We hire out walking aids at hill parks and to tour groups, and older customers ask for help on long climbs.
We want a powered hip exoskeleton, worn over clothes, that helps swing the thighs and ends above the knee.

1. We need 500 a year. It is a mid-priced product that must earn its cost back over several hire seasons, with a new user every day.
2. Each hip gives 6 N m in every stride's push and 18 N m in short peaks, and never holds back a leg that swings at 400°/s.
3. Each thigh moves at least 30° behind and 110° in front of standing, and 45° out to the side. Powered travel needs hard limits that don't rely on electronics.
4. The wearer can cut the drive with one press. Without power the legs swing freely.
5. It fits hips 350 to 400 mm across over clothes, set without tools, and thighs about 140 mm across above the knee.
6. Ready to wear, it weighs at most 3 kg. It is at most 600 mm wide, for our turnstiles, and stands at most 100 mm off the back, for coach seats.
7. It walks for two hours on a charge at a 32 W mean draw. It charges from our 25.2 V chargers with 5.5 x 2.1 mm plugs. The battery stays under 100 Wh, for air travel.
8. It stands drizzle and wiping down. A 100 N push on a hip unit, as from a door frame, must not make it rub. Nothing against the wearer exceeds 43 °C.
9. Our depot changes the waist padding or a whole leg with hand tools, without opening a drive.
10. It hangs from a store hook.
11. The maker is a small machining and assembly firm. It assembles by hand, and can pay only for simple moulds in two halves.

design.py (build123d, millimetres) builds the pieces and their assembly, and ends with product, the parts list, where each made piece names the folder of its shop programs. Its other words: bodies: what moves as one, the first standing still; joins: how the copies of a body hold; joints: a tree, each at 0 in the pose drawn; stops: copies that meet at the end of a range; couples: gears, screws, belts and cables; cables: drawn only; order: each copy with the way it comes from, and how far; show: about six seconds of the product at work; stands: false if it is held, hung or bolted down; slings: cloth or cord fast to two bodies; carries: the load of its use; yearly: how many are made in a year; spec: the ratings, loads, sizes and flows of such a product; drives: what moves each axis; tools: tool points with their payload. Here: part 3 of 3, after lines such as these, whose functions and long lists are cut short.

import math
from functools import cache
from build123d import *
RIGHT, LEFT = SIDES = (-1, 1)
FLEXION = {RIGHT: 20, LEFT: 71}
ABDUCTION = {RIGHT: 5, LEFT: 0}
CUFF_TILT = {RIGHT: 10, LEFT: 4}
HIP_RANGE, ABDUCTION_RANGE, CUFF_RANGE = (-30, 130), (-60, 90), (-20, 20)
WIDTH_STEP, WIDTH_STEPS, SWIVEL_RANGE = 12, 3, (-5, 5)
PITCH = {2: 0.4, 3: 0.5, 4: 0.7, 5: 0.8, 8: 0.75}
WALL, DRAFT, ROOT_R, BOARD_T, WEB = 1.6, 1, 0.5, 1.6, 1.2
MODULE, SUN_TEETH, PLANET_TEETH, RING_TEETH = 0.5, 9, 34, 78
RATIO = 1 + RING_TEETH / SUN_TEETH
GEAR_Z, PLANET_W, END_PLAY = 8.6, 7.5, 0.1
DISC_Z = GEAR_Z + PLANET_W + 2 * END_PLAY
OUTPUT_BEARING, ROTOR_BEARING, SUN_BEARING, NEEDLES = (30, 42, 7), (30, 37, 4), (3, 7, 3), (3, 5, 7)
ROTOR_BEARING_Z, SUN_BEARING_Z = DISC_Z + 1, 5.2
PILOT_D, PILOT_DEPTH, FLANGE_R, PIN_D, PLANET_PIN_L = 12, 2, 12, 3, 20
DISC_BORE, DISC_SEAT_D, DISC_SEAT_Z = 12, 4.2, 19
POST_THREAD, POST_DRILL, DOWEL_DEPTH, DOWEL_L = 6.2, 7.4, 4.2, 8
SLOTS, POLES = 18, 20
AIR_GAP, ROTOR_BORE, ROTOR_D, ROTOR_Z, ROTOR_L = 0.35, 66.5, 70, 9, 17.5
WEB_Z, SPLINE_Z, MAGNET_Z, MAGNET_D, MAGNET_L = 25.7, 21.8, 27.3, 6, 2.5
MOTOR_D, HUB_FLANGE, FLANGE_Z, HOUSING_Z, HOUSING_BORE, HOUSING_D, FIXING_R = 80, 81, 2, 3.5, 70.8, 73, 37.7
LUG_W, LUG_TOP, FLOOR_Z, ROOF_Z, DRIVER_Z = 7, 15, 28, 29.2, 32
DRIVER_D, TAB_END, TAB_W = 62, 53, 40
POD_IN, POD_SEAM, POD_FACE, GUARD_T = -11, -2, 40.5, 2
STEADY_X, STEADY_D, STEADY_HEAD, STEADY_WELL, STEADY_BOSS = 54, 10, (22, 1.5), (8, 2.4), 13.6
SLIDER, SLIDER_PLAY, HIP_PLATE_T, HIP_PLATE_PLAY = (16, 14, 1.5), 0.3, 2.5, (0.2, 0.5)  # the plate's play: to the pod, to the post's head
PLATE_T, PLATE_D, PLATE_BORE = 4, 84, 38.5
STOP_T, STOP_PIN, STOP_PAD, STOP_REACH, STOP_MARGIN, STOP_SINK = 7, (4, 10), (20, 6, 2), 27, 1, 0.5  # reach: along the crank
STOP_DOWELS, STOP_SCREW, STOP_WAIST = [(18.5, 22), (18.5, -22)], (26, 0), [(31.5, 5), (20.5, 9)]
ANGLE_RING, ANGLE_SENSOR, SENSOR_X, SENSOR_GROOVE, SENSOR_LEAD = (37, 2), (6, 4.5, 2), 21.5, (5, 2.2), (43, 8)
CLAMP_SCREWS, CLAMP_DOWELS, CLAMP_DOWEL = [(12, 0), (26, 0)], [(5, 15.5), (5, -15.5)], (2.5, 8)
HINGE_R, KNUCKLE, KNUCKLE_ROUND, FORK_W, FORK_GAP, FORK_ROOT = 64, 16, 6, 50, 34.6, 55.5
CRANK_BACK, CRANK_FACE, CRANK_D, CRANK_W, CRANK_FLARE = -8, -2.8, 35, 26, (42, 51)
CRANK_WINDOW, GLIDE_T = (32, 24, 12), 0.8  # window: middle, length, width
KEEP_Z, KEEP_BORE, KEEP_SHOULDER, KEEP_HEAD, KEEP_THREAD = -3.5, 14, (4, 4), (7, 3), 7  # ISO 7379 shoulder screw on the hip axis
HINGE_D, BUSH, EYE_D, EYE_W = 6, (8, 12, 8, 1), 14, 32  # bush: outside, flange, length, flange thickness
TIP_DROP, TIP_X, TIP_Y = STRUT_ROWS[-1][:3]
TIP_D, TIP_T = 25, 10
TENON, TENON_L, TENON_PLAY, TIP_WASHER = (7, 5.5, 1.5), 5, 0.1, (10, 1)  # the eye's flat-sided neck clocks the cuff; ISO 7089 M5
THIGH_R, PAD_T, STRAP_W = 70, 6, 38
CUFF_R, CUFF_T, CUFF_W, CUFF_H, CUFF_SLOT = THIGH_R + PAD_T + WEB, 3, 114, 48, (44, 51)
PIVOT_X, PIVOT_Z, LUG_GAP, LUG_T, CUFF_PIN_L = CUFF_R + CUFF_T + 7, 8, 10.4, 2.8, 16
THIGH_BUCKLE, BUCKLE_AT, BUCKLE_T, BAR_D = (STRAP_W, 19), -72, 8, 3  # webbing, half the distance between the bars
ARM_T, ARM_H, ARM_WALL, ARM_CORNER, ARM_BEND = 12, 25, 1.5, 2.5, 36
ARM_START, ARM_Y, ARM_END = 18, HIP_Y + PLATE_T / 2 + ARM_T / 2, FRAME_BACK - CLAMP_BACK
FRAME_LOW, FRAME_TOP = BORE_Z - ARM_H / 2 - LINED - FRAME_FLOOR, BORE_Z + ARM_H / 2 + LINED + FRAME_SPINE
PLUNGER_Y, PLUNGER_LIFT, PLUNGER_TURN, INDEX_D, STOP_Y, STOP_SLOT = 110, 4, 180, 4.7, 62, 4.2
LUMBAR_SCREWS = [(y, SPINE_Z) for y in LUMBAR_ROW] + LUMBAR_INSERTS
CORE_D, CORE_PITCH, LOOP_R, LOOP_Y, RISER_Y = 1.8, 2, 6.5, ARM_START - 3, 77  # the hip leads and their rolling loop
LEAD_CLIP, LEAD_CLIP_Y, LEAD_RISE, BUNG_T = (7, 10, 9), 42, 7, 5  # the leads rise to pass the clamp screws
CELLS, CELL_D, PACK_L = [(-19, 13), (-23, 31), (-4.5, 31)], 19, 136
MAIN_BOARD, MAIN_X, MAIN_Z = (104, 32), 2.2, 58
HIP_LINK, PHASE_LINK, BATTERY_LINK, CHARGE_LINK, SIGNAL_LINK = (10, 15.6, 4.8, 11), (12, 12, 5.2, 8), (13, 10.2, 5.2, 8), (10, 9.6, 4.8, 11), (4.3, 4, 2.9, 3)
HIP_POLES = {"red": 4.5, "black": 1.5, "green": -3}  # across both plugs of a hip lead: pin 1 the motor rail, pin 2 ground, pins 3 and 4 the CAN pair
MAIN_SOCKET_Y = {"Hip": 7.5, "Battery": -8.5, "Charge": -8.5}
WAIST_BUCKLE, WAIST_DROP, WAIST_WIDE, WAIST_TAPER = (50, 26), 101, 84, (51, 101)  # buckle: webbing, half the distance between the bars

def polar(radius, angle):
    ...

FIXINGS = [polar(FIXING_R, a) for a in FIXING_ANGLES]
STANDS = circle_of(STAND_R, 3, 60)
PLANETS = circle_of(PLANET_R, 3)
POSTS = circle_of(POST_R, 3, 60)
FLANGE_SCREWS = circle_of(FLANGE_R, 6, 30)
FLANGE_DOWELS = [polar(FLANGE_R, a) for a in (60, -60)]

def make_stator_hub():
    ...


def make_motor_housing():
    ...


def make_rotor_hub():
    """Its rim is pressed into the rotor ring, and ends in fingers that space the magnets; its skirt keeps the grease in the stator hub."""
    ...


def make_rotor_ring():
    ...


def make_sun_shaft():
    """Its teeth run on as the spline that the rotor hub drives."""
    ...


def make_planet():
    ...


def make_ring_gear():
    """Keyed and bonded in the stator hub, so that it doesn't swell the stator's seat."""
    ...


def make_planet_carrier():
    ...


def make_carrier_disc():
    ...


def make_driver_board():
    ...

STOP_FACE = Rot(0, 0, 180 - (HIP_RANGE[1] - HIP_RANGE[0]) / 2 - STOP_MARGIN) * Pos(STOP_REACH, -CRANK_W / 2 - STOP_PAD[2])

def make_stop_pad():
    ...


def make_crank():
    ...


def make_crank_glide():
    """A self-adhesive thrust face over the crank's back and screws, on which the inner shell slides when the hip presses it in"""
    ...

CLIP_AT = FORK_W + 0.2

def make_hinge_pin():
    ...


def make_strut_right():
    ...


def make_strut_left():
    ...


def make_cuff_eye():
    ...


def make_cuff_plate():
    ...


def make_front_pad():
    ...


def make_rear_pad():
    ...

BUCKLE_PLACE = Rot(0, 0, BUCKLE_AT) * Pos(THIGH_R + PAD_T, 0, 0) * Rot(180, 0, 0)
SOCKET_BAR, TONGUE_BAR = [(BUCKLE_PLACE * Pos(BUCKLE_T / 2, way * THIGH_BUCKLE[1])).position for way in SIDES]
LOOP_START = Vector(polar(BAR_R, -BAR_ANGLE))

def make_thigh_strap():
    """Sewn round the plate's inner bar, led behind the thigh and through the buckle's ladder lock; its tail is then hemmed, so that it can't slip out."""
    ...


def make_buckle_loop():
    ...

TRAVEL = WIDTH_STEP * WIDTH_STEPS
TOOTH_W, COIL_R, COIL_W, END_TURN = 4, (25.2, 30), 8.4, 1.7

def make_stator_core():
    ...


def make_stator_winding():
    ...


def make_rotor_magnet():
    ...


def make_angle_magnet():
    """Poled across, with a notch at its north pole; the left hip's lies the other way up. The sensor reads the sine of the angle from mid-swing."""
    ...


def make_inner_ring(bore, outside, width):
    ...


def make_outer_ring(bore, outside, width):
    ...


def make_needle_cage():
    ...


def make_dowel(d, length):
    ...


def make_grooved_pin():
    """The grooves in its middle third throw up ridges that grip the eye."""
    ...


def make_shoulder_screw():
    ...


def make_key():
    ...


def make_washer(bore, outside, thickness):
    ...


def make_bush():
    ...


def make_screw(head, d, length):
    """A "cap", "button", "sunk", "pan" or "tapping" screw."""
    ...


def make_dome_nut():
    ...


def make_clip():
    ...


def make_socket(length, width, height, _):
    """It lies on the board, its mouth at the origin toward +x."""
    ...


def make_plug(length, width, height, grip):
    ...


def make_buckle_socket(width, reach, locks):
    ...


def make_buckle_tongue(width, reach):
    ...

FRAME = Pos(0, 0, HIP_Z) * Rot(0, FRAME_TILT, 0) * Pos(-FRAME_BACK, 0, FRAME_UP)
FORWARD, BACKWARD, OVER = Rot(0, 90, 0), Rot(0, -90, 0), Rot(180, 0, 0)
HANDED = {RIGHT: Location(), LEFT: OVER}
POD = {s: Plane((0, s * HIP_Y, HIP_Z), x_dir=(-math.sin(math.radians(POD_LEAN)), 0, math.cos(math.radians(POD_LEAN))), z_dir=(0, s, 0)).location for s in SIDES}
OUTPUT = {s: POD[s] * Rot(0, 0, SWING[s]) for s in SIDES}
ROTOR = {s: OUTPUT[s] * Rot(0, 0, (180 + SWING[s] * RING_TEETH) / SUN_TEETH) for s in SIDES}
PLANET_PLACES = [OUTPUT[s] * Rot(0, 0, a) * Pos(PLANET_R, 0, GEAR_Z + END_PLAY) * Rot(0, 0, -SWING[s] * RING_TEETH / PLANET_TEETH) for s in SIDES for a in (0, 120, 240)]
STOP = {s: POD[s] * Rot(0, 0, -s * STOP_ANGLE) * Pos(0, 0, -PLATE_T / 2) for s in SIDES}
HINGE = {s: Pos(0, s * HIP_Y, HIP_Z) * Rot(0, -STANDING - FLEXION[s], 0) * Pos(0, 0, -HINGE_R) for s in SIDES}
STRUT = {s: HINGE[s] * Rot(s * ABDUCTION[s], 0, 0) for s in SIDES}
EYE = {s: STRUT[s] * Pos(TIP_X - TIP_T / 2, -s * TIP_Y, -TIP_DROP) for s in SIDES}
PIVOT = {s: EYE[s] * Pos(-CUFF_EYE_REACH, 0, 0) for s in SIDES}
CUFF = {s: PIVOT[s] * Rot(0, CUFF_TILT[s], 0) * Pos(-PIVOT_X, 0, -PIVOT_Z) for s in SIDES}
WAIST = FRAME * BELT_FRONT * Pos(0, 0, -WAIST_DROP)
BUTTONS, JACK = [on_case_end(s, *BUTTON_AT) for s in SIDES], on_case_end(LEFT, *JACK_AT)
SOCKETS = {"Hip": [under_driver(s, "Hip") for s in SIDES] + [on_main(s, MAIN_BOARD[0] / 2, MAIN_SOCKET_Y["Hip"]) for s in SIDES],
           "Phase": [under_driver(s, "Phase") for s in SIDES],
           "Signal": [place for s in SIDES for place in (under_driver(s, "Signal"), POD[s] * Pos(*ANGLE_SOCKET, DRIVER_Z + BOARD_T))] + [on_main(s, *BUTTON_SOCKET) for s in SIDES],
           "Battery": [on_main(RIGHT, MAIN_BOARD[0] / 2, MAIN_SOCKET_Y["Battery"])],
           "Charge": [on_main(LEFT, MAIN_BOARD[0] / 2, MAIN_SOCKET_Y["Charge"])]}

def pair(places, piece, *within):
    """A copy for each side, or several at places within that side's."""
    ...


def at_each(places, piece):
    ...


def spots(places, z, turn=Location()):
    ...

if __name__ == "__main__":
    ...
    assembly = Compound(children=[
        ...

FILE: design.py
        *pair(STOP, make_screw("sunk", 3, 10), *spots([STOP_SCREW], STOP_SINK + 0.04 - STOP_T, OVER)),  # Block screw
        *pair(STOP, make_stop_pad(), *[Pos(0, 0, -STOP_T / 2) * hand * STOP_FACE * Rot(-90, 0, 0) for hand in HANDED.values()]),  # Stop pad
        *pair(POD, make_stator_hub()),  # Stator hub
        *pair(POD, make_stator_core()),  # Stator core
        *pair(POD, make_stator_winding()),  # Stator winding
        *pair(POD, make_motor_housing()),  # Motor housing
        *pair(POD, make_screw("sunk", 3, 12), *spots(FIXINGS, -PLATE_T / 2 + 0.04, OVER)),  # Motor screw
        *pair(POD, make_driver_board(), Pos(0, 0, DRIVER_Z)),  # Driver board
        *pair(POD, make_screw("pan", 2, 5), *spots(STANDS, DRIVER_Z + BOARD_T)),  # Driver screw
        *pair(POD, make_ring_gear(), Pos(0, 0, GEAR_Z)),  # Ring gear
        *pair(POD, make_key()),  # Hub key
        *pair(POD, make_outer_ring(*OUTPUT_BEARING)),  # Output bearing outer
        *pair(OUTPUT, make_inner_ring(*OUTPUT_BEARING)),  # Output bearing inner
        *pair(OUTPUT, make_planet_carrier()),  # Planet carrier
        *pair(OUTPUT, make_carrier_disc()),  # Carrier disc
        *pair(OUTPUT, make_screw("cap", 2, 8), *spots(POSTS, DISC_SEAT_Z)),  # Disc screw
        *pair(OUTPUT, make_dowel(PIN_D, PLANET_PIN_L), *spots(PLANETS, 0.5)),  # Planet pin
        *pair(OUTPUT, make_needle_cage(), *spots(PLANETS, (GEAR_Z + DISC_Z - NEEDLES[2]) / 2)),  # Needle cage
        *at_each(PLANET_PLACES, make_planet()),  # Planet
        *pair(OUTPUT, make_outer_ring(*SUN_BEARING), Pos(0, 0, SUN_BEARING_Z)),  # Sun bearing outer
        *pair(ROTOR, make_inner_ring(*SUN_BEARING), Pos(0, 0, SUN_BEARING_Z)),  # Sun bearing inner
        *pair(ROTOR, make_outer_ring(*ROTOR_BEARING), Pos(0, 0, ROTOR_BEARING_Z)),  # Rotor bearing outer
        *pair(OUTPUT, make_inner_ring(*ROTOR_BEARING), Pos(0, 0, ROTOR_BEARING_Z)),  # Rotor bearing inner
        *pair(ROTOR, make_sun_shaft()),  # Sun shaft
        *pair(ROTOR, make_rotor_hub()),  # Rotor hub
        *pair(ROTOR, make_rotor_ring(), Pos(0, 0, ROTOR_Z)),  # Rotor ring
        *pair(ROTOR, make_rotor_magnet(), *[Rot(0, 0, 360 * k / POLES) for k in range(POLES)]),  # Rotor magnet
        *pair(ROTOR, make_dowel(MAGNET_D, MAGNET_L), Pos(0, 0, MAGNET_Z)),  # Encoder magnet
        *pair(OUTPUT, make_crank()),  # Crank

        *pair(OUTPUT, make_crank_glide(), Pos(0, 0, CRANK_BACK - GLIDE_T)),  # Crank glide
        *at_each([OUTPUT[s] * Pos(0, 0, CRANK_FACE + ANGLE_RING[1] / 2) * HANDED[s] for s in SIDES], make_angle_magnet()),  # Angle magnet
        *pair(OUTPUT, make_dowel(PIN_D, DOWEL_L), *spots(FLANGE_DOWELS, -DOWEL_L / 2)),  # Crank dowel
        *pair(OUTPUT, make_screw("sunk", 3, 16), *spots(FLANGE_SCREWS, CRANK_BACK + 0.04, OVER)),  # Crank screw
        *pair(OUTPUT, make_shoulder_screw(), Pos(0, 0, KEEP_Z) * OVER),  # Keeper screw
        *pair(HINGE, make_hinge_pin(), Pos(FORK_W / 2, 0, 0) * BACKWARD),  # Hinge pin
        *pair(HINGE, make_clip(), Pos(FORK_W / 2 - CLIP_AT - 0.02, 0, 0) * BACKWARD),  # Hinge clip
        STRUT[RIGHT] * make_strut_right(),  # Strut right-1
        STRUT[LEFT] * make_strut_left(),  # Strut left-1
        *pair(STRUT, make_bush(), Pos(EYE_W / 2, 0, 0) * FORWARD, Pos(-EYE_W / 2, 0, 0) * BACKWARD),  # Hinge bush
        *pair(EYE, make_cuff_eye(), FORWARD),  # Cuff eye
        *pair(EYE, make_washer(5.3, *TIP_WASHER), Pos(TIP_T, 0, 0) * FORWARD),  # Tip washer
        *pair(EYE, make_dome_nut(), Pos(TIP_T + TIP_WASHER[1], 0, 0) * FORWARD),  # Dome nut
        *pair(PIVOT, make_grooved_pin(), Pos(0, CUFF_PIN_L / 2, 0) * Rot(90, 0, 0)),  # Cuff pin
        *pair(CUFF, make_cuff_plate()),  # Cuff plate
        *pair(CUFF, make_front_pad()),  # Front pad
        *pair(CUFF, make_rear_pad(), Rot(0, 0, 180)),  # Rear pad
        *at_each([CUFF[s] * HANDED[s] for s in SIDES], make_thigh_strap()),  # Thigh strap
        *at_each([CUFF[s] * HANDED[s] * Plane(LOOP_START, x_dir=SOCKET_BAR - LOOP_START, z_dir=(0, 0, 1)).location for s in SIDES], make_buckle_loop()),  # Buckle loop
        *at_each([CUFF[s] * HANDED[s] * BUCKLE_PLACE for s in SIDES], make_buckle_socket(*THIGH_BUCKLE, locks=False)),  # Thigh buckle
        *at_each([CUFF[s] * HANDED[s] * BUCKLE_PLACE for s in SIDES], make_buckle_tongue(*THIGH_BUCKLE)),  # Thigh buckle tongue
        *at_each(SOCKETS["Hip"], make_socket(*HIP_LINK)),  # Hip socket
        *at_each(SOCKETS["Hip"], make_plug(*HIP_LINK)),  # Hip plug
        *at_each(SOCKETS["Phase"], make_socket(*PHASE_LINK)),  # Phase socket
        *at_each(SOCKETS["Phase"], make_plug(*PHASE_LINK)),  # Phase plug
        *at_each(SOCKETS["Signal"], make_socket(*SIGNAL_LINK)),  # Signal socket
        *at_each(SOCKETS["Signal"], make_plug(*SIGNAL_LINK)),  # Signal plug
        *at_each(SOCKETS["Battery"], make_socket(*BATTERY_LINK)),  # Battery socket
        *at_each(SOCKETS["Battery"], make_plug(*BATTERY_LINK)),  # Battery plug
        *at_each(SOCKETS["Charge"], make_socket(*CHARGE_LINK)),  # Charge socket
        *at_each(SOCKETS["Charge"], make_plug(*CHARGE_LINK)),  # Charge plug
    ])


# ---------------------------------------------------------------- product
def made(material, finish, **more):
    return {"material": material, "finish": finish, **more}


def bought(name, finish, material, grams, **more):
    return {"bought": name, "finish": finish, "material": material, "grams": grams, **more}


def fine_thread(length, above=0):
    return [{"male": True, "d": 8, "pitch": PITCH[8], "from": [0, 0, above], "to": [0, 0, -length]}]


AL6061, AL7075, GEAR_STEEL = "aluminium 6061-T6", "aluminium 7075-T6", "case-hardening steel 16MnCr5"
VIOLET, SLATE, ANODISED, BLACK_ANODISED = "#3b3a5e plastic", "#2b2c3b plastic", "#30333f anodised", "black anodised"
BLACK_CLOTH, GREY_FOAM = "#131416 fabric", "#6c6e74 foam"
STATOR = "wound stator of a frameless brushless motor, 63 x 14, 18 teeth, flat in the bore, 24 V 10 A (28 A peak) 200 W, with thermistor"
PLUNGER = "screw-down clamping index plunger M8x0.75 with spring, pin 4"
PIECES = {
    "Rear frame": made(AL6061, BLACK_ANODISED),
    "Side arm": made(AL6061, ANODISED),
    "Arm clamp": made(AL7075, ANODISED),
    "Case base": made("PC-ABS V0", SLATE),
    "Case cover": made("PC-ABS V0", SLATE),
    "Main board": made("FR4", "green plastic"),
    "Battery pad": made("foam", "black foam"),
    "Lumbar plate": made("PP", SLATE),
    "Lumbar pad": made("foam", "black foam"),
    "Belt cover": made("fabric", BLACK_CLOTH),
    "Belt pad": made("foam", "black foam"),
    "Belt lining": made("fabric", BLACK_CLOTH),
    "Belt keeper": made("PP", "#363945 plastic"),
    "Waist strap": made("fabric", BLACK_CLOTH, flexible=True),
    "Hanger loop": made("fabric", BLACK_CLOTH, flexible=True),
    "Steady slider": made("acetal (POM)", "black plastic"),
    "Drive carrier right": made(AL7075, BLACK_ANODISED),
    "Drive carrier left": made(AL7075, BLACK_ANODISED),
    "Stop block": made(AL7075, BLACK_ANODISED),
    "Stop pad": made("rubber NBR", "black rubber"),
    "Arm grommet": made("rubber EPDM", "black rubber"),
    "Outer shell right": made("PC-ABS", VIOLET),
    "Outer shell left": made("PC-ABS", VIOLET),
    "Inner shell": made("PC-ABS", SLATE),
    "Stator hub": made(AL6061, "aluminium"),
    "Motor housing": made(AL6061, "aluminium"),
    "Driver board": made("FR4", "green plastic"),
    "Rotor hub": made(AL7075, "aluminium"),
    "Rotor ring": made("mild steel S235", "blackened steel"),
    "Sun shaft": made(GEAR_STEEL, "steel"),
    "Planet": made(GEAR_STEEL, "steel"),
    "Ring gear": made("alloy steel 42CrMo4", "steel"),
    "Planet carrier": made(AL7075, "aluminium"),
    "Carrier disc": made(AL7075, "aluminium"),
    "Crank": made(AL7075, BLACK_ANODISED),
    "Hinge pin": made("stainless steel 420", "stainless steel"),
    "Strut right": made("aluminium A356", "black paint"),
    "Strut left": made("aluminium A356", "black paint"),
    "Cuff eye": made("stainless steel 303", "stainless steel"),
    "Cuff plate": made("PA6", "black plastic"),
    "Front pad": made("foam", GREY_FOAM),
    "Rear pad": made("foam", GREY_FOAM),
    "Thigh strap": made("fabric", BLACK_CLOTH, flexible=True),
    "Buckle loop": made("fabric", BLACK_CLOTH, flexible=True),
    "Slide liner": made("acetal (POM)", "black plastic"),
    "Crank glide": made("PET", "black plastic"),
    "Hip plate right": made("PP", "#131416 plastic"),
    "Hip plate left": made("PP", "#131416 plastic"),
    "Steady post": made(AL7075, BLACK_ANODISED),
    "Lumbar sleeve": made(AL7075, BLACK_ANODISED),
    "Pod baffle": made("foam", "black foam"),
    "Lead guide": made("rubber EPDM", "black rubber"),
}
for name, piece in PIECES.items():
    piece["folder"] = name.lower().replace(" ", "_")
PIECES |= {name: {"bought": size, "finish": finish} for name, size, finish in (
    ("Frame screw", "ISO7380 M3x10", "stainless steel"), ("Stop screw", "ISO7380 M3x6", "stainless steel"), ("Clamp screw", "ISO7380 M4x20", "stainless steel"),
    ("Motor screw", "ISO10642 M3x12", "zinc steel"), ("Crank screw", "ISO10642 M3x16", "zinc steel"), ("Block screw", "ISO10642 M3x10", "zinc steel"),
    ("Disc screw", "ISO4762 M2x8", "blackened steel"), ("Steady screw", "ISO7380 M4x16", "stainless steel"), ("Tip washer", "ISO7089 M5", "blackened steel"),
    ("Lumbar insert", "INSERT M3x4", "brass"),
    ("Driver screw", "ISO7045 M2x5", "zinc steel"), ("Shell screw", "TAPPING 2.9x13", "zinc steel"), ("Board screw", "TAPPING 2.2x6.5", "zinc steel"),
    ("Hinge clip", "DIN6799 5", "blackened steel"), ("Dome nut", "DIN1587 M5", "blackened steel"), ("Jack nut", "ISO4035 M8x1", "zinc steel"),
    ("Stop nut", "CLINCH M3", "zinc steel"), ("Encoder magnet", "MAGNET 6x2.5", "chrome"), ("Charge jack", "JACK 5.5x2.1", "black plastic"))}  # the magnet is poled across
PIECES |= {
    "Stator core": bought(STATOR, "steel", "steel", 90),
    "Stator winding": bought(STATOR, "copper", "copper", 36),
    "Rotor magnet": bought("neodymium arc magnet N45SH 8.5 x 14 x 1.4", "chrome", "steel", 1.2),
    "Needle cage": bought("needle roller bearing cage K3x5x7", "brass", "steel", 0.3),
    "Hinge bush": bought("flanged polymer plain bearing bush 6 x 8 x 8", "dark grey plastic", "acetal (POM)", 0.35),
    "Cuff pin": bought("stainless grooved pin ISO 8742, 3 x 16", "stainless steel", "stainless steel 303", 0.9),
    "Keeper screw": bought("shoulder screw ISO 7379, 4 x 4, M3", "blackened steel", "steel", 1.5, threads=[{"male": True, "d": 3, "pitch": PITCH[3], "from": [0, 0, 0], "to": [0, 0, -KEEP_THREAD]}]),
    "Hub key": bought("parallel key DIN 6885 A, 2 x 2 x 8", "steel", "steel", 0.24),
    "Angle magnet": bought("bonded neodymium ring magnet 37 x 33 x 2 with a flat in its bore, poled across", "black plastic", "steel", 2.6),
    "Angle sensor": bought("potted linear Hall sensor, 3.3 V 5 mA, 25 mT along its lead, with three-core lead", "black plastic", "PA6", 0.2),
    "Lead clip": bought("self-adhesive nylon cable clip for three 1.8 mm leads", "black plastic", "PA6", 0.5),
    "Sound membrane": bought("self-adhesive waterproof acoustic vent membrane 18 x 14", "black fabric", "fabric", 0.1),
    "Plunger body": bought(PLUNGER, "black plastic", "steel", 6, threads=fine_thread(5, 3)),
    "Plunger knob": bought(PLUNGER, "black plastic", "steel", 3),
    "Battery": bought("Li-ion battery pack, six 18650 cells in series, 21.6 V 3.5 Ah 10 A (20 A peak), with protection board and thermistor", "#2d5fa8 plastic", "steel", 305),
    "Power button": bought("lit latching push button switch 8 mm, 24 V 0.5 A", "white plastic", "brass", 3, threads=fine_thread(10)),
    "Mode button": bought("push button switch 8 mm, 24 V 0.5 A", "black plastic", "brass", 3, threads=fine_thread(10)),
    "Button nut": bought("panel nut M8x0.75", "zinc steel", "brass", 0.6, threads=[{"male": False, "d": 8, "pitch": PITCH[8], "from": [0, 0, 0], "to": [0, 0, 2]}]),
}
for name, (d, length), grams in (("Planet pin", (PIN_D, PLANET_PIN_L), 1.1), ("Crank dowel", (PIN_D, DOWEL_L), 0.4), ("Clamp dowel", CLAMP_DOWEL, 0.3), ("Stop dowel", STOP_PIN, 1)):
    PIECES[name] = bought(f"hardened and ground dowel pin ISO 8734, {d} x {length}, 60 HRC", "steel", "bearing steel 100Cr6", grams)
for name, unit, grams in (("Output bearing", "sealed thin-section four-point contact ball bearing, 30 x 42 x 7", 24), ("Rotor bearing", "ball bearing 6706 ZZ, 30 x 37 x 4", 7.5)):
    PIECES |= {f"{name} outer": bought(unit, "steel", "bearing steel 100Cr6", grams * 2 / 3), f"{name} inner": bought(unit, "steel", "bearing steel 100Cr6", grams / 3)}
PIECES |= {f"Sun bearing {ring}": {"bought": "BEARING 683"} for ring in ("outer", "inner")}
for name, width in (("Waist buckle", WAIST_BUCKLE[0]), ("Thigh buckle", STRAP_W)):
    PIECES |= {part: bought(f"side-release buckle with ladder lock for {width} mm webbing", "#1d1e24 plastic", "acetal (POM)", width / 6) for part in (name, f"{name} tongue")}
for name, unit, finish, grams in (("Hip", "Micro-Fit 3.0 connector, 4 poles, 8.5 A", "black plastic", 1), ("Phase", "MR30 connector, 3 poles, 30 A peak", "yellow plastic", 1.2),
                                  ("Battery", "XT30 connector, 2 poles, 30 A peak", "yellow plastic", 1), ("Charge", "Micro-Fit 3.0 connector, 2 poles, 8.5 A", "black plastic", 0.6),
                                  ("Signal", "JST SH connector, 1 A", "white plastic", 0.1)):
    PIECES |= {f"{name} {half}": bought(unit, finish, "PA6", grams) for half in ("socket", "plug")}

# What each side's bodies are made of, with the number of copies a side
SIDE_BODIES = {
    "pod": {"Side arm": 1, "Arm clamp": 1, "Clamp screw": 2, "Clamp dowel": 2, "Drive carrier": 1, "Outer shell": 1, "Inner shell": 1, "Shell screw": 3,
            "Stop block": 1, "Stop dowel": 2, "Block screw": 1, "Stop pad": 2, "Arm grommet": 1, "Lead guide": 1,
            "Steady post": 1, "Steady screw": 1, "Angle sensor": 1, "Pod baffle": 1, "Hub key": 1,
            "Stator hub": 1, "Stator core": 1, "Stator winding": 1, "Motor housing": 1, "Motor screw": 6, "Driver board": 1, "Driver screw": 3,
            "Ring gear": 1, "Output bearing outer": 1, "Hip socket": 1, "Hip plug": 1, "Phase socket": 1, "Phase plug": 1, "Signal socket": 2, "Signal plug": 2},
    "slider": {"Steady slider": 1},
    "hip plate": {"Hip plate": 1},
    "clamp": {"Plunger body": 1},
    "latch": {"Plunger knob": 1},
    "crank": {"Crank": 1, "Crank dowel": 2, "Crank screw": 6, "Planet carrier": 1, "Carrier disc": 1, "Disc screw": 3, "Planet pin": 3, "Output bearing inner": 1,
              "Sun bearing outer": 1, "Rotor bearing inner": 1, "Hinge pin": 1, "Hinge clip": 1, "Keeper screw": 1, "Crank glide": 1, "Angle magnet": 1},
    "rotor": {"Rotor hub": 1, "Rotor ring": 1, "Rotor magnet": POLES, "Encoder magnet": 1, "Sun shaft": 1, "Sun bearing inner": 1, "Rotor bearing outer": 1},
    "strut": {"Strut": 1, "Hinge bush": 2, "Cuff eye": 1, "Tip washer": 1, "Dome nut": 1, "Cuff pin": 1},
    "cuff": {"Cuff plate": 1, "Front pad": 1, "Rear pad": 1, "Thigh strap": 1, "Buckle loop": 1, "Thigh buckle": 1, "Thigh buckle tongue": 1},
}
A_SIDE = {"Planet": 3, "Needle cage": 3} | {name: count for body in SIDE_BODIES.values() for name, count in body.items()}
WORD = {RIGHT: "right", LEFT: "left"}


def copies(side, *names):
    found = []
    for name in names:
        count = A_SIDE.get(name, 1)
        found += [f"{name}-{k + 1 + count * (side == LEFT)}" for k in range(count)] if name in PIECES else [f"{name} {WORD[side]}-1"]
    return found


def point(place, *xyz):
    return [round(v, 3) for v in (place * Pos(*(xyz or (0, 0, 0)))).position]


def heading(place, *xyz):
    return [round(v, 6) for v in ((place * Pos(*xyz)).position - place.position).normalized()]


def side_bodies(side):
    bodies = {f"{WORD[side]} {body}": copies(side, *names) for body, names in SIDE_BODIES.items()}
    return bodies | {f"{WORD[side]} planet {k + 1}": list(both) for k, both in enumerate(zip(copies(side, "Planet"), copies(side, "Needle cage")))}


def side_joins(side):
    # Bearing rings and the sun's spline are bonded with retaining compound; every screw and nut in metal takes thread-locker, and the gears grease.
    # Ladder locks hold the straps' free ends. The fixed ends of the cuffs' webbing are led round the bar of a plate or buckle and sewn to themselves
    joins = []
    for first, second, how in (
            ("Output bearing outer", "Stator hub", "glue"), ("Output bearing inner", "Planet carrier", "glue"), ("Ring gear", "Stator hub", "glue"),
            ("Stator core", "Stator hub", "glue"), ("Rotor ring", "Rotor hub", "press"), ("Rotor magnet", "Rotor ring", "glue"), ("Encoder magnet", "Rotor hub", "glue"),
            ("Sun shaft", "Rotor hub", "glue"), ("Rotor bearing outer", "Rotor hub", "glue"), ("Rotor bearing inner", "Carrier disc", "glue"),
            ("Sun bearing outer", "Planet carrier", "glue"), ("Sun bearing inner", "Sun shaft", "glue"), ("Planet pin", "Planet carrier", "press"),
            ("Crank dowel", "Planet carrier", "press"), ("Clamp dowel", "Drive carrier", "press"), ("Stop dowel", "Drive carrier", "press"), ("Stop pad", "Stop block", "glue"),
            ("Hinge bush", "Strut", "press"), ("Hinge clip", "Hinge pin", "snap"), ("Cuff pin", "Cuff eye", "press"), ("Arm grommet", "Side arm", "press"),
            ("Hip socket", "Driver board", "solder"), ("Phase socket", "Driver board", "solder"), ("Signal socket", "Driver board", "solder"),
            ("Thigh strap", "Cuff plate", "sew"), ("Buckle loop", "Cuff plate", "sew"), ("Buckle loop", "Thigh buckle", "sew"),
            ("Front pad", "Cuff plate", "glue"), ("Rear pad", "Thigh strap", "glue"), ("Belt keeper", "Waist strap", "sew"), ("Lead guide", "Side arm", "press"),
            ("Crank glide", "Crank", "glue"), ("Angle magnet", "Crank", "glue"), ("Angle sensor", "Drive carrier", "glue"), ("Pod baffle", "Drive carrier", "glue")):
        some, others = copies(side, first), copies(side, second)
        joins += [[one, others[k % len(others)], how] for k, one in enumerate(some)]
    return joins + [[piece, "Belt cover-1", "sew"] for piece in copies(side, "Waist strap", "Hip plate")]


def side_joints(side):
    word, flexing = WORD[side], [0, -1, 0]
    unlocked = {f"{word} clamp": PLUNGER_TURN, f"{word} latch": PLUNGER_LIFT}
    slider = point(POD[side], STEADY_X, 0, POD_IN - HIP_PLATE_PLAY[0] - HIP_PLATE_T / 2)

    def joint(name, kind, on, moves, at, axis, **more):
        return {"name": f"{word} {name}", "type": kind, "on": on if on == "waist" else f"{word} {on}", "moves": f"{word} {moves}", "at": at, "axis": axis, **more}

    return [
        joint("clamp", "screw", "waist", "clamp", point(FRAME, 0, side * PLUNGER_Y, FRAME_TOP), heading(FRAME, 0, 0, 1), range=[0, PLUNGER_TURN], pitch=PITCH[8]),
        joint("latch", "slide", "clamp", "latch", point(FRAME, 0, side * PLUNGER_Y, FRAME_TOP), heading(FRAME, 0, 0, 1), range=[0, PLUNGER_LIFT],
              holds_by=copies(side, "Plunger body", "Plunger knob")),
        joint("width", "slide", "waist", "pod", point(FRAME, 0, side * PLUNGER_Y, 0), [0, side, 0], range=[0, TRAVEL],
              after=unlocked, holds_by=copies(side, "Plunger knob", "Side arm")),
        # The slider swivels on its post as far as the belt gives, and the belt draws the hip plate back along it as the arm slides out
        joint("swivel", "hinge", "pod", "slider", slider, flexing, range=list(SWIVEL_RANGE), holds_by="load"),
        joint("belt", "slide", "slider", "hip plate", slider, heading(FRAME, -1, 0, 0), range=[0, TRAVEL], after=unlocked | {f"{word} width": TRAVEL}, holds_by="load"),
        joint("hip", "hinge", "pod", "crank", point(POD[side]), flexing, range=[limit - FLEXION[side] for limit in HIP_RANGE]),
        joint("rotor", "hinge", "crank", "rotor", point(POD[side], 0, 0, ROTOR_BEARING_Z), flexing),
        *[joint(f"planet {k + 1}", "hinge", "crank", f"planet {k + 1}", point(OUTPUT[side], x, y, GEAR_Z), flexing) for k, (x, y) in enumerate(PLANETS)],
        joint("abduction", "hinge", "crank", "strut", point(HINGE[side]), heading(HINGE[side], side, 0, 0), range=[limit - ABDUCTION[side] for limit in ABDUCTION_RANGE], holds_by="load"),
        joint("cuff tilt", "hinge", "strut", "cuff", point(PIVOT[side]), heading(PIVOT[side], 0, 1, 0), range=[limit - CUFF_TILT[side] for limit in CUFF_RANGE], holds_by="load"),
    ]


def side_couples(side):
    word, planets, (ring, sun) = WORD[side], copies(side, "Planet"), copies(side, "Ring gear", "Sun shaft")
    return [*[{"follows": f"{word} planet {k + 1}", "drive": f"{word} hip", "ratio": -RING_TEETH / PLANET_TEETH, "between": [planet, ring]} for k, planet in enumerate(planets)],
            {"follows": f"{word} rotor", "drive": f"{word} planet 1", "ratio": -PLANET_TEETH / SUN_TEETH, "between": [sun, planets[0]]}]


def put(names, way=None, travel=60):
    return {"put": names} | ({"from": way, "travel": travel} if way else {})


def side_groups(side):
    """One hip unit and one leg, each built on the bench. A guided press, located on the stator hub's register, lowers the rotor cup against the magnets' pull."""
    word, pod = WORD[side], POD[side]
    outside, inside, neck = heading(pod, 0, 0, 1), heading(pod, 0, 0, -1), heading(pod, 1, 0, 0)
    front, rear = heading(STRUT[side], 1, 0, 0), heading(STRUT[side], -1, 0, 0)

    def each(way, *names):
        return [put([f"@{word} {name[1:]}"] if name[0] == "@" else copies(side, *name.split(" + ")), way) for name in names]

    def threaded(name):
        return {"put": copies(side, name), "in_place": "threaded"}

    groups = {
        "gear set": [*each(None, "Planet carrier"), *each(inside, "Planet pin", "Crank dowel"),
                     *each(outside, "Sun bearing outer + Sun bearing inner", "Sun shaft", "Needle cage", "Planet", "Carrier disc", "Disc screw", "Rotor bearing outer + Rotor bearing inner")],
        "rotor cup": [*each(None, "Rotor hub"), *each(inside, "Rotor ring", "Rotor magnet"), *each(outside, "Encoder magnet")],
        "lever": [*each(None, "Crank"), *each(outside, "Angle magnet")],
        "driver": [*each(None, "Driver board"), *each(inside, "Hip socket", "Phase socket"), *[put([name], way) for name, way in zip(copies(side, "Signal socket"), (inside, outside))]],
        "arm": [*each(None, "Side arm"), *each([0, -side, 0], "Arm grommet"), *each(heading(FRAME, 1, 0, 0), "Lead guide")],
        "hip unit": [*each(None, "Stator hub"), *each(inside, "Output bearing outer + Output bearing inner"), *each(neck, "Hub key"),
                     *each(outside, "Ring gear", "Stator core + Stator winding", "@gear set", "@rotor cup", "Motor housing"),
                     *each(inside, "Drive carrier", "Motor screw", "Angle sensor", "Stop dowel", "Stop block", "Block screw", "Stop pad", "@lever", "Crank screw", "Crank glide"),
                     *each(outside, "Pod baffle", "@driver", "Driver screw", "Clamp dowel", "@arm", "Arm clamp", "Clamp screw"),
                     *[put(copies(side, plug), neck, 110) for plug in ("Phase plug", "Signal plug", "Hip plug")],
                     *each(outside, "Outer shell"), *each(inside, "Inner shell", "Shell screw", "Keeper screw")],
        "leg": [*each(None, "Strut"), put(copies(side, "Hinge bush")[:1], front, 90), put(copies(side, "Hinge bush")[1:], rear), put(copies(side, "Cuff eye"), rear, 110), *each(front, "Tip washer", "Dome nut"),
                put(copies(side, "Cuff plate"), rear, 110), put(copies(side, "Cuff pin"), heading(STRUT[side], 0, -side, 0), 80),
                put(copies(side, "Front pad"), heading(CUFF[side], 0, 0, -1), 100),
                put(copies(side, "Thigh buckle", "Thigh buckle tongue"), heading(CUFF[side], 0, side, 0)), threaded("Buckle loop"), threaded("Thigh strap"),
                put(copies(side, "Rear pad"), heading(CUFF[side], 0, 0, -1), 110)],
    }
    return [{"group": f"{word} {name}", "steps": steps} for name, steps in groups.items()]


def leg_steps(side):
    hinge = HINGE[side]
    return [put([f"@{WORD[side]} leg"], heading(hinge, 0, 0, -1), 120), put(copies(side, "Hinge pin"), heading(hinge, 1, 0, 0), 70),
            put(copies(side, "Hinge clip"), heading(hinge, 0, 0, -1), 30)]


AHEAD, BEHIND, ABOVE = heading(FRAME, 1, 0, 0), heading(FRAME, -1, 0, 0), heading(FRAME, 0, 0, 1)
MAIN_SOCKETS = ["Hip socket-3", "Hip socket-4", "Signal socket-5", "Signal socket-6", "Battery socket-1", "Charge socket-1"]


def sideways(name, side, first):
    return {"put": [name], "path": [[0, side * first, 0], [60 * v for v in BEHIND]]}


ORDER = [
    *side_groups(RIGHT), *side_groups(LEFT),
    {"group": "controller", "steps": [put(["Main board-1"]), put(MAIN_SOCKETS, BEHIND)]},
    {"group": "cover", "steps": [put(["Case cover-1"]), put(["Sound membrane-1"], AHEAD), *[step for name, nut, place in zip(("Power button-1", "Mode button-1"), ("Button nut-1", "Button nut-2"), BUTTONS) for step in (
        put([name], heading(place, 0, 0, 1)), {"put": [nut], "path": [[18 * v for v in heading(place, 0, 0, -1)], [50 * v for v in AHEAD]]})]]},
    {"group": "belt", "steps": [put(["Belt pad-1"]), {"put": ["Belt cover-1"], "in_place": "wound"}, {"put": ["Belt lining-1"], "in_place": "wound"},
                                put(["Lumbar pad-1"], ABOVE, 120), put(["Hanger loop-1"], ABOVE), put(["Waist strap-1"], [0, RIGHT, 0], 200), put(["Waist strap-2"], [0, LEFT, 0], 200),
                                *[put(copies(s, name), [0, s, 0]) for s in SIDES for name in ("Belt keeper", "Hip plate")],
                                put(["Waist buckle-1", "Waist buckle tongue-1"], heading(WAIST, 1, 0, 0)), put(["Lumbar plate-1"], BEHIND)]},
    put(["Rear frame-1"]), put(["Stop nut-1", "Stop nut-2", "Lead clip-1", "Lead clip-2"], BEHIND), *[put(copies(s, "Slide liner"), [0, s, 0], 130) for s in SIDES],
    put(["Case base-1"], AHEAD), put(["Lumbar insert-1", "Lumbar insert-2"], BEHIND),
    put(["Charge jack-1"], heading(JACK, 0, 0, 1)), {"put": ["Jack nut-1"], "path": [[15 * v for v in heading(JACK, 0, 0, -1)], [40 * v for v in BEHIND]]},
    *[put([f"@{WORD[s]} hip unit"], [0, s, 0], 160) for s in SIDES], put(["Stop screw-1", "Stop screw-2"], BEHIND),
    *[put(copies(s, "Plunger body", "Plunger knob"), ABOVE, 90) for s in SIDES],
    put(["@controller"], BEHIND), put([f"Board screw-{k + 1}" for k in range(4)], BEHIND), sideways("Hip plug-3", RIGHT, 8), sideways("Hip plug-4", LEFT, 8),
    sideways("Charge plug-1", LEFT, 8), put(["Battery pad-1"], BEHIND), put(["Battery-1"], BEHIND), sideways("Battery plug-1", RIGHT, 9),
    sideways("Signal plug-5", RIGHT, 4), sideways("Signal plug-6", LEFT, 4),
    put(["@cover"], BEHIND), put(["Frame screw-7", "Frame screw-8", "Shell screw-7", "Shell screw-8"], BEHIND),
    put(["@belt"], AHEAD, 260),
    *[{"put": [f"{name}-{k + 1}" for k in range(len(LUMBAR_SCREWS))], "path": [[40 * v for v in AHEAD], [140 * v for v in ABOVE]]} for name in ("Lumbar sleeve", "Frame screw")],
    *[{"put": copies(s, name), "path": [[0, -s * 80, 0], [-200 * v for v in ABOVE]]} for s in SIDES for name in ("Steady slider", "Steady post", "Steady screw")],
    *leg_steps(RIGHT), *leg_steps(LEFT),
]


def cable(d, finish, *stations):
    return {"d": d, "finish": finish, "through": [[body, point(place, *at), heading(place, *way)] for body, place, at, way in stations]}


def into_plug(body, place, link, offset=0.0):
    return body, place, (link[3], offset, link[2] / 2), (-1, 0, 0)


def hip_lead(side, colour, lane):
    """From the main board down behind the frame, through its clip, round a loop that rolls along its slot in the frame with the width setting, along the arm, and with a half twist to the driver."""
    k, body, n = SIDES.index(side), f"{WORD[side]} pod", -side * lane * CORE_PITCH
    behind, (bend_x, bend_y) = -2 * LOOP_R, polar(ARM_BEND, 45)

    def at(on, x, y, z, way):
        return on, FRAME, (x, side * y, z), (way[0], side * way[1], way[2])

    return cable(CORE_D, f"{colour} rubber", ("waist", SOCKETS["Hip"][2 + k], (HIP_LINK[3], HIP_POLES[colour], HIP_LINK[2] / 2), (1, 0, 0)),
                 at("waist", -5, RISER_Y + n, 53, (-0.25, 0, -1)), at("waist", -9, RISER_Y + n, 33, (-0.25, 0, -1)), at("waist", behind, RISER_Y + n, 8, (0, 0, -1)),
                 at("waist", behind, RISER_Y - 8, -n, (0, -1, 0)), at("waist", behind, LEAD_CLIP_Y, -n, (0, -1, 0)), at("waist", behind, LOOP_Y, -n, (0, -1, 0)),
                 at("waist", -LOOP_R, LOOP_Y - LOOP_R, -n, (1, 0, 0)), at("waist", 0, LOOP_Y, -n, (0, 1, 0)),
                 at(body, 0, ARM_START + BUNG_T, -n, (0, 1, 0)), at(body, 0, ARM_Y - ARM_BEND, LEAD_RISE - n, (0, 1, 0)),
                 at(body, ARM_BEND - bend_x, ARM_Y - ARM_BEND + bend_y, LEAD_RISE - n, (1, 1, 0)),
                 at(body, ARM_BEND, ARM_Y, LEAD_RISE - n, (1, 0, 0)), at(body, ARM_END + 1, ARM_Y, LEAD_RISE - n, (1, 0, 0)),
                 (body, POD[side], (85 + 1.5 * n, -side * (6 + n), 14 + 1.5 * n), (-1, 0, 0.7)), into_plug(body, SOCKETS["Hip"][k], HIP_LINK, HIP_POLES[colour]))


def side_cables(side):
    k, pod, body = SIDES.index(side), POD[side], f"{WORD[side]} pod"
    hip = [hip_lead(side, colour, lane) for lane, colour in ((1, "red"), (0, "black"), (-1, "green"))]

    def from_stator(d, finish, y, place, link, offset):
        lead_z, turn_x = HOUSING_Z + 2.3, TAB_END + link[3]
        end_y = (pod.inverse() * place * Pos(0, offset)).position.Y
        return cable(d, finish, (body, pod, (COIL_R[1] - 1.4, y, lead_z), (1, 0, 0)), (body, pod, (MOTOR_D / 2, y, lead_z), (1, 0, 0)),
                     (body, pod, (turn_x, end_y, lead_z), (1, 0, 0)), (body, pod, (turn_x + 9, end_y, 16.5), (0, 0, 1)), into_plug(body, place, link, offset))

    phases = [from_stator(1.8, f"{colour} rubber", -2.6 - 2.2 * n, SOCKETS["Phase"][k], PHASE_LINK, 3.5 * n) for n, colour in ((-1, "red"), (0, "yellow"), (1, "blue"))]
    thermistor = [from_stator(0.7, "white rubber", 2 - n, SOCKETS["Signal"][2 * k], SIGNAL_LINK, n) for n in (-0.5, 0.5)]
    groove_z = SENSOR_GROOVE[1] - (PLATE_T + ANGLE_SENSOR[2]) / 2
    angle = cable(1.2, "grey rubber", (body, pod, (SENSOR_X + ANGLE_SENSOR[0], 0, groove_z), (1, 0, 0)), (body, pod, (37, 0, groove_z), (1, 0, 0)),
                  (body, pod, (41.5, 3.5, groove_z), (0.3, 1, 0)), (body, pod, (*SENSOR_LEAD, 4), (0, 0, 1)), (body, pod, (51, 3, 16), (1, -0.8, 0.6)),
                  (body, pod, (59, -3, 29), (0, 0, 1)), into_plug(body, SOCKETS["Signal"][2 * k + 1], SIGNAL_LINK))
    button = cable(1.8, "grey rubber", ("waist", BUTTONS[k], (0, 0, -16), (0, 0, -1)), ("waist", FRAME, (-15, side * 73, 35), (1, 0, 0.4)),
                   ("waist", FRAME, (-7, side * 71, 47), (0.2, -side * 0.3, 1)), ("waist", FRAME, (-7.5, side * 58, MAIN_Z - 1), (0, -side, 0)),
                   ("waist", FRAME, (-6.5, side * 42, MAIN_Z - 1), (0.3, -side, 0)), into_plug("waist", SOCKETS["Signal"][4 + k], SIGNAL_LINK))
    return [*hip, *phases, *thermistor, angle, button]


def supply_cables():
    plug_z, cables = MAIN_Z + MAIN_SOCKET_Y["Battery"], []
    for colour, n in (("red", 1), ("black", -1)):
        cables += [cable(2.2, f"{colour} rubber", ("waist", FRAME, (-1, -PACK_L / 2, 28 - 2.5 * n), (0, -1, 0)), ("waist", FRAME, (0, -78.5 - 2.5 * n, 39), (0, 0, 1)),
                         ("waist", FRAME, (-1.5, -PACK_L / 2, plug_z + 2.5 * n), (0, 1, 0)), into_plug("waist", SOCKETS["Battery"][0], BATTERY_LINK, 2.5 * n)),
                   cable(1.4, f"{colour} rubber", ("waist", JACK, (0, 1.5 * n, -13), (0, 0, -1)), into_plug("waist", SOCKETS["Charge"][0], CHARGE_LINK, 1.5 * n))]
    return cables


def stride(right, left, seconds):
    return {"move": {"right hip": right - FLEXION[RIGHT], "left hip": left - FLEXION[LEFT]}, "seconds": seconds}


RATED_TORQUE, PEAK_TORQUE, MOTOR_RPM = 6, 18, 2315
CUFF_FORCE = round(1000 * PEAK_TORQUE / (HINGE_R + TIP_DROP))
product = {
    "name": "Hip-assist walking exoskeleton",
    "yearly": 500,
    "pieces": PIECES,
    "bodies": {"waist": ["Rear frame-1"]} | side_bodies(RIGHT) | side_bodies(LEFT),
    "joins": [*side_joins(RIGHT), *side_joins(LEFT), *[[socket, "Main board-1", "solder"] for socket in MAIN_SOCKETS], ["Battery pad-1", "Case base-1", "glue"],
              ["Stop nut-1", "Rear frame-1", "press"], ["Stop nut-2", "Rear frame-1", "press"],  # they are clinched: the wall flows into their undercut
              ["Lumbar insert-1", "Case base-1", "press"], ["Lumbar insert-2", "Case base-1", "press"],  # pressed in hot
              ["Lead clip-1", "Rear frame-1", "glue"], ["Lead clip-2", "Rear frame-1", "glue"], ["Sound membrane-1", "Case cover-1", "glue"],
              ["Belt cover-1", "Lumbar plate-1", "sew"], ["Belt cover-1", "Belt pad-1", "glue"], ["Belt lining-1", "Belt pad-1", "glue"], ["Lumbar pad-1", "Belt lining-1", "glue"],
              ["Hanger loop-1", "Belt lining-1", "sew"]],
    "joints": side_joints(RIGHT) + side_joints(LEFT),
    "stops": [{"joint": f"{WORD[s]} {joint}", "at": end - pose, "between": copies(s, *meeting)} for s in SIDES for joint, ends, pose, meeting in (
        ("width", (0, TRAVEL), 0, ("Side arm", "Stop screw")), ("abduction", ABDUCTION_RANGE, ABDUCTION[s], ("Strut", "Crank")),
        ("belt", (0, TRAVEL), 0, ("Hip plate", "Steady slider")), ("cuff tilt", CUFF_RANGE, CUFF_TILT[s], ("Cuff plate", "Cuff eye"))) for end in ends],
    "couples": side_couples(RIGHT) + side_couples(LEFT),
    "slings": [["Belt cover-1", "right hip plate", "left hip plate"]],
    "drives": [{"joint": f"{WORD[s]} hip", "by": copies(s, "Stator core", "Rotor ring"), "rated": RATED_TORQUE, "peak": PEAK_TORQUE, "speed": round(6 * MOTOR_RPM / RATIO), "brake": False} for s in SIDES],
    # It carries no payload: the figure is the lift that a cuff gives the thigh in steady walking
    "tools": [{"on": copies(s, "Cuff plate")[0], "at": point(CUFF[s], CUFF_R, 0, 0), "payload_kg": 1.5} for s in SIDES],
    # Battery rail: the pack, 21.6 V, 10 A, 20 A peak, by two leads and an XT30 plug to the main board's 15 A fuse and surge clamp.
    # Charge rail: the jack, 25.2 V, 1.5 A, by two leads to the main board, and through its 2 A fuse and diode to the pack.
    # Motor rail: the main board's solid-state switch, 21.6 V, 8 A peak a side, through a 7 A fuse each and the red and the black hip lead; the green one is the CAN bus's twisted pair.
    # The hip leads come with both plugs, which pass the arm and the frame's slot; grommet and guide go on afterwards. Their loop rolls half as far as the arm slides.
    # Logic rails: 3.3 V, 0.5 A from a converter on each board; 12 V, 30 mA for the gate drivers from a regulator on each driver board.
    # Each motor: its driver's bridge, 10 A, 28 A peak, by three phase leads and an MR30 plug. Its thermistor: two leads to the driver's input. No brakes.
    # The rated torque is that of each stride's push, about half of it as a mean; held longer, the driver turns it down by the thermistor to keep the pod under 43 C.
    # Each angle sensor: a three-core lead to its driver. It reads the crank's ring magnet, and tells at switch-on which of its turns the rotor's encoder is in:
    # its signal rises all through the hip's range, and by an eleventh of its span or more from one turn to the next.
    # Each encoder sits on its driver board, and the inertial sensor and the sounder on the main board.
    # The power button is also the stop: it opens the motor rail's switch. It has a three-core lead to the main board, the mode button a two-core one.
    "cables": side_cables(RIGHT) + side_cables(LEFT) + supply_cables(),
    "order": ORDER,
    "show": [stride(-15, 30, 0.8), stride(75, -5, 1.1), stride(30, -20, 0.8), stride(-25, 85, 1.2), stride(0, 0, 0.8),
             {"move": {"right abduction": 20, "left abduction": 25, "right cuff tilt": -12, "left cuff tilt": -12}, "seconds": 0.7},
             {"move": {f"{word} {joint}": 0 for word in WORD.values() for joint in ("hip", "abduction", "cuff tilt")}, "seconds": 1}],
    "stands": False,  # it is worn: the wearer holds it at the lumbar plate and at both hip plates, which between them take the drives' reaction
    "carries": [{"on": copies(s, "Cuff plate"), "newtons": CUFF_FORCE, "way": heading(CUFF[s], -s, 0, 0)} for s in SIDES],
    "spec": {"grams": 2470,
             "volts": 21.6, "watts": 32, "run_hours": 2,
             "loads": [{"joint": f"{word} hip", "newton_metres": PEAK_TORQUE} for word in WORD.values()]},
}
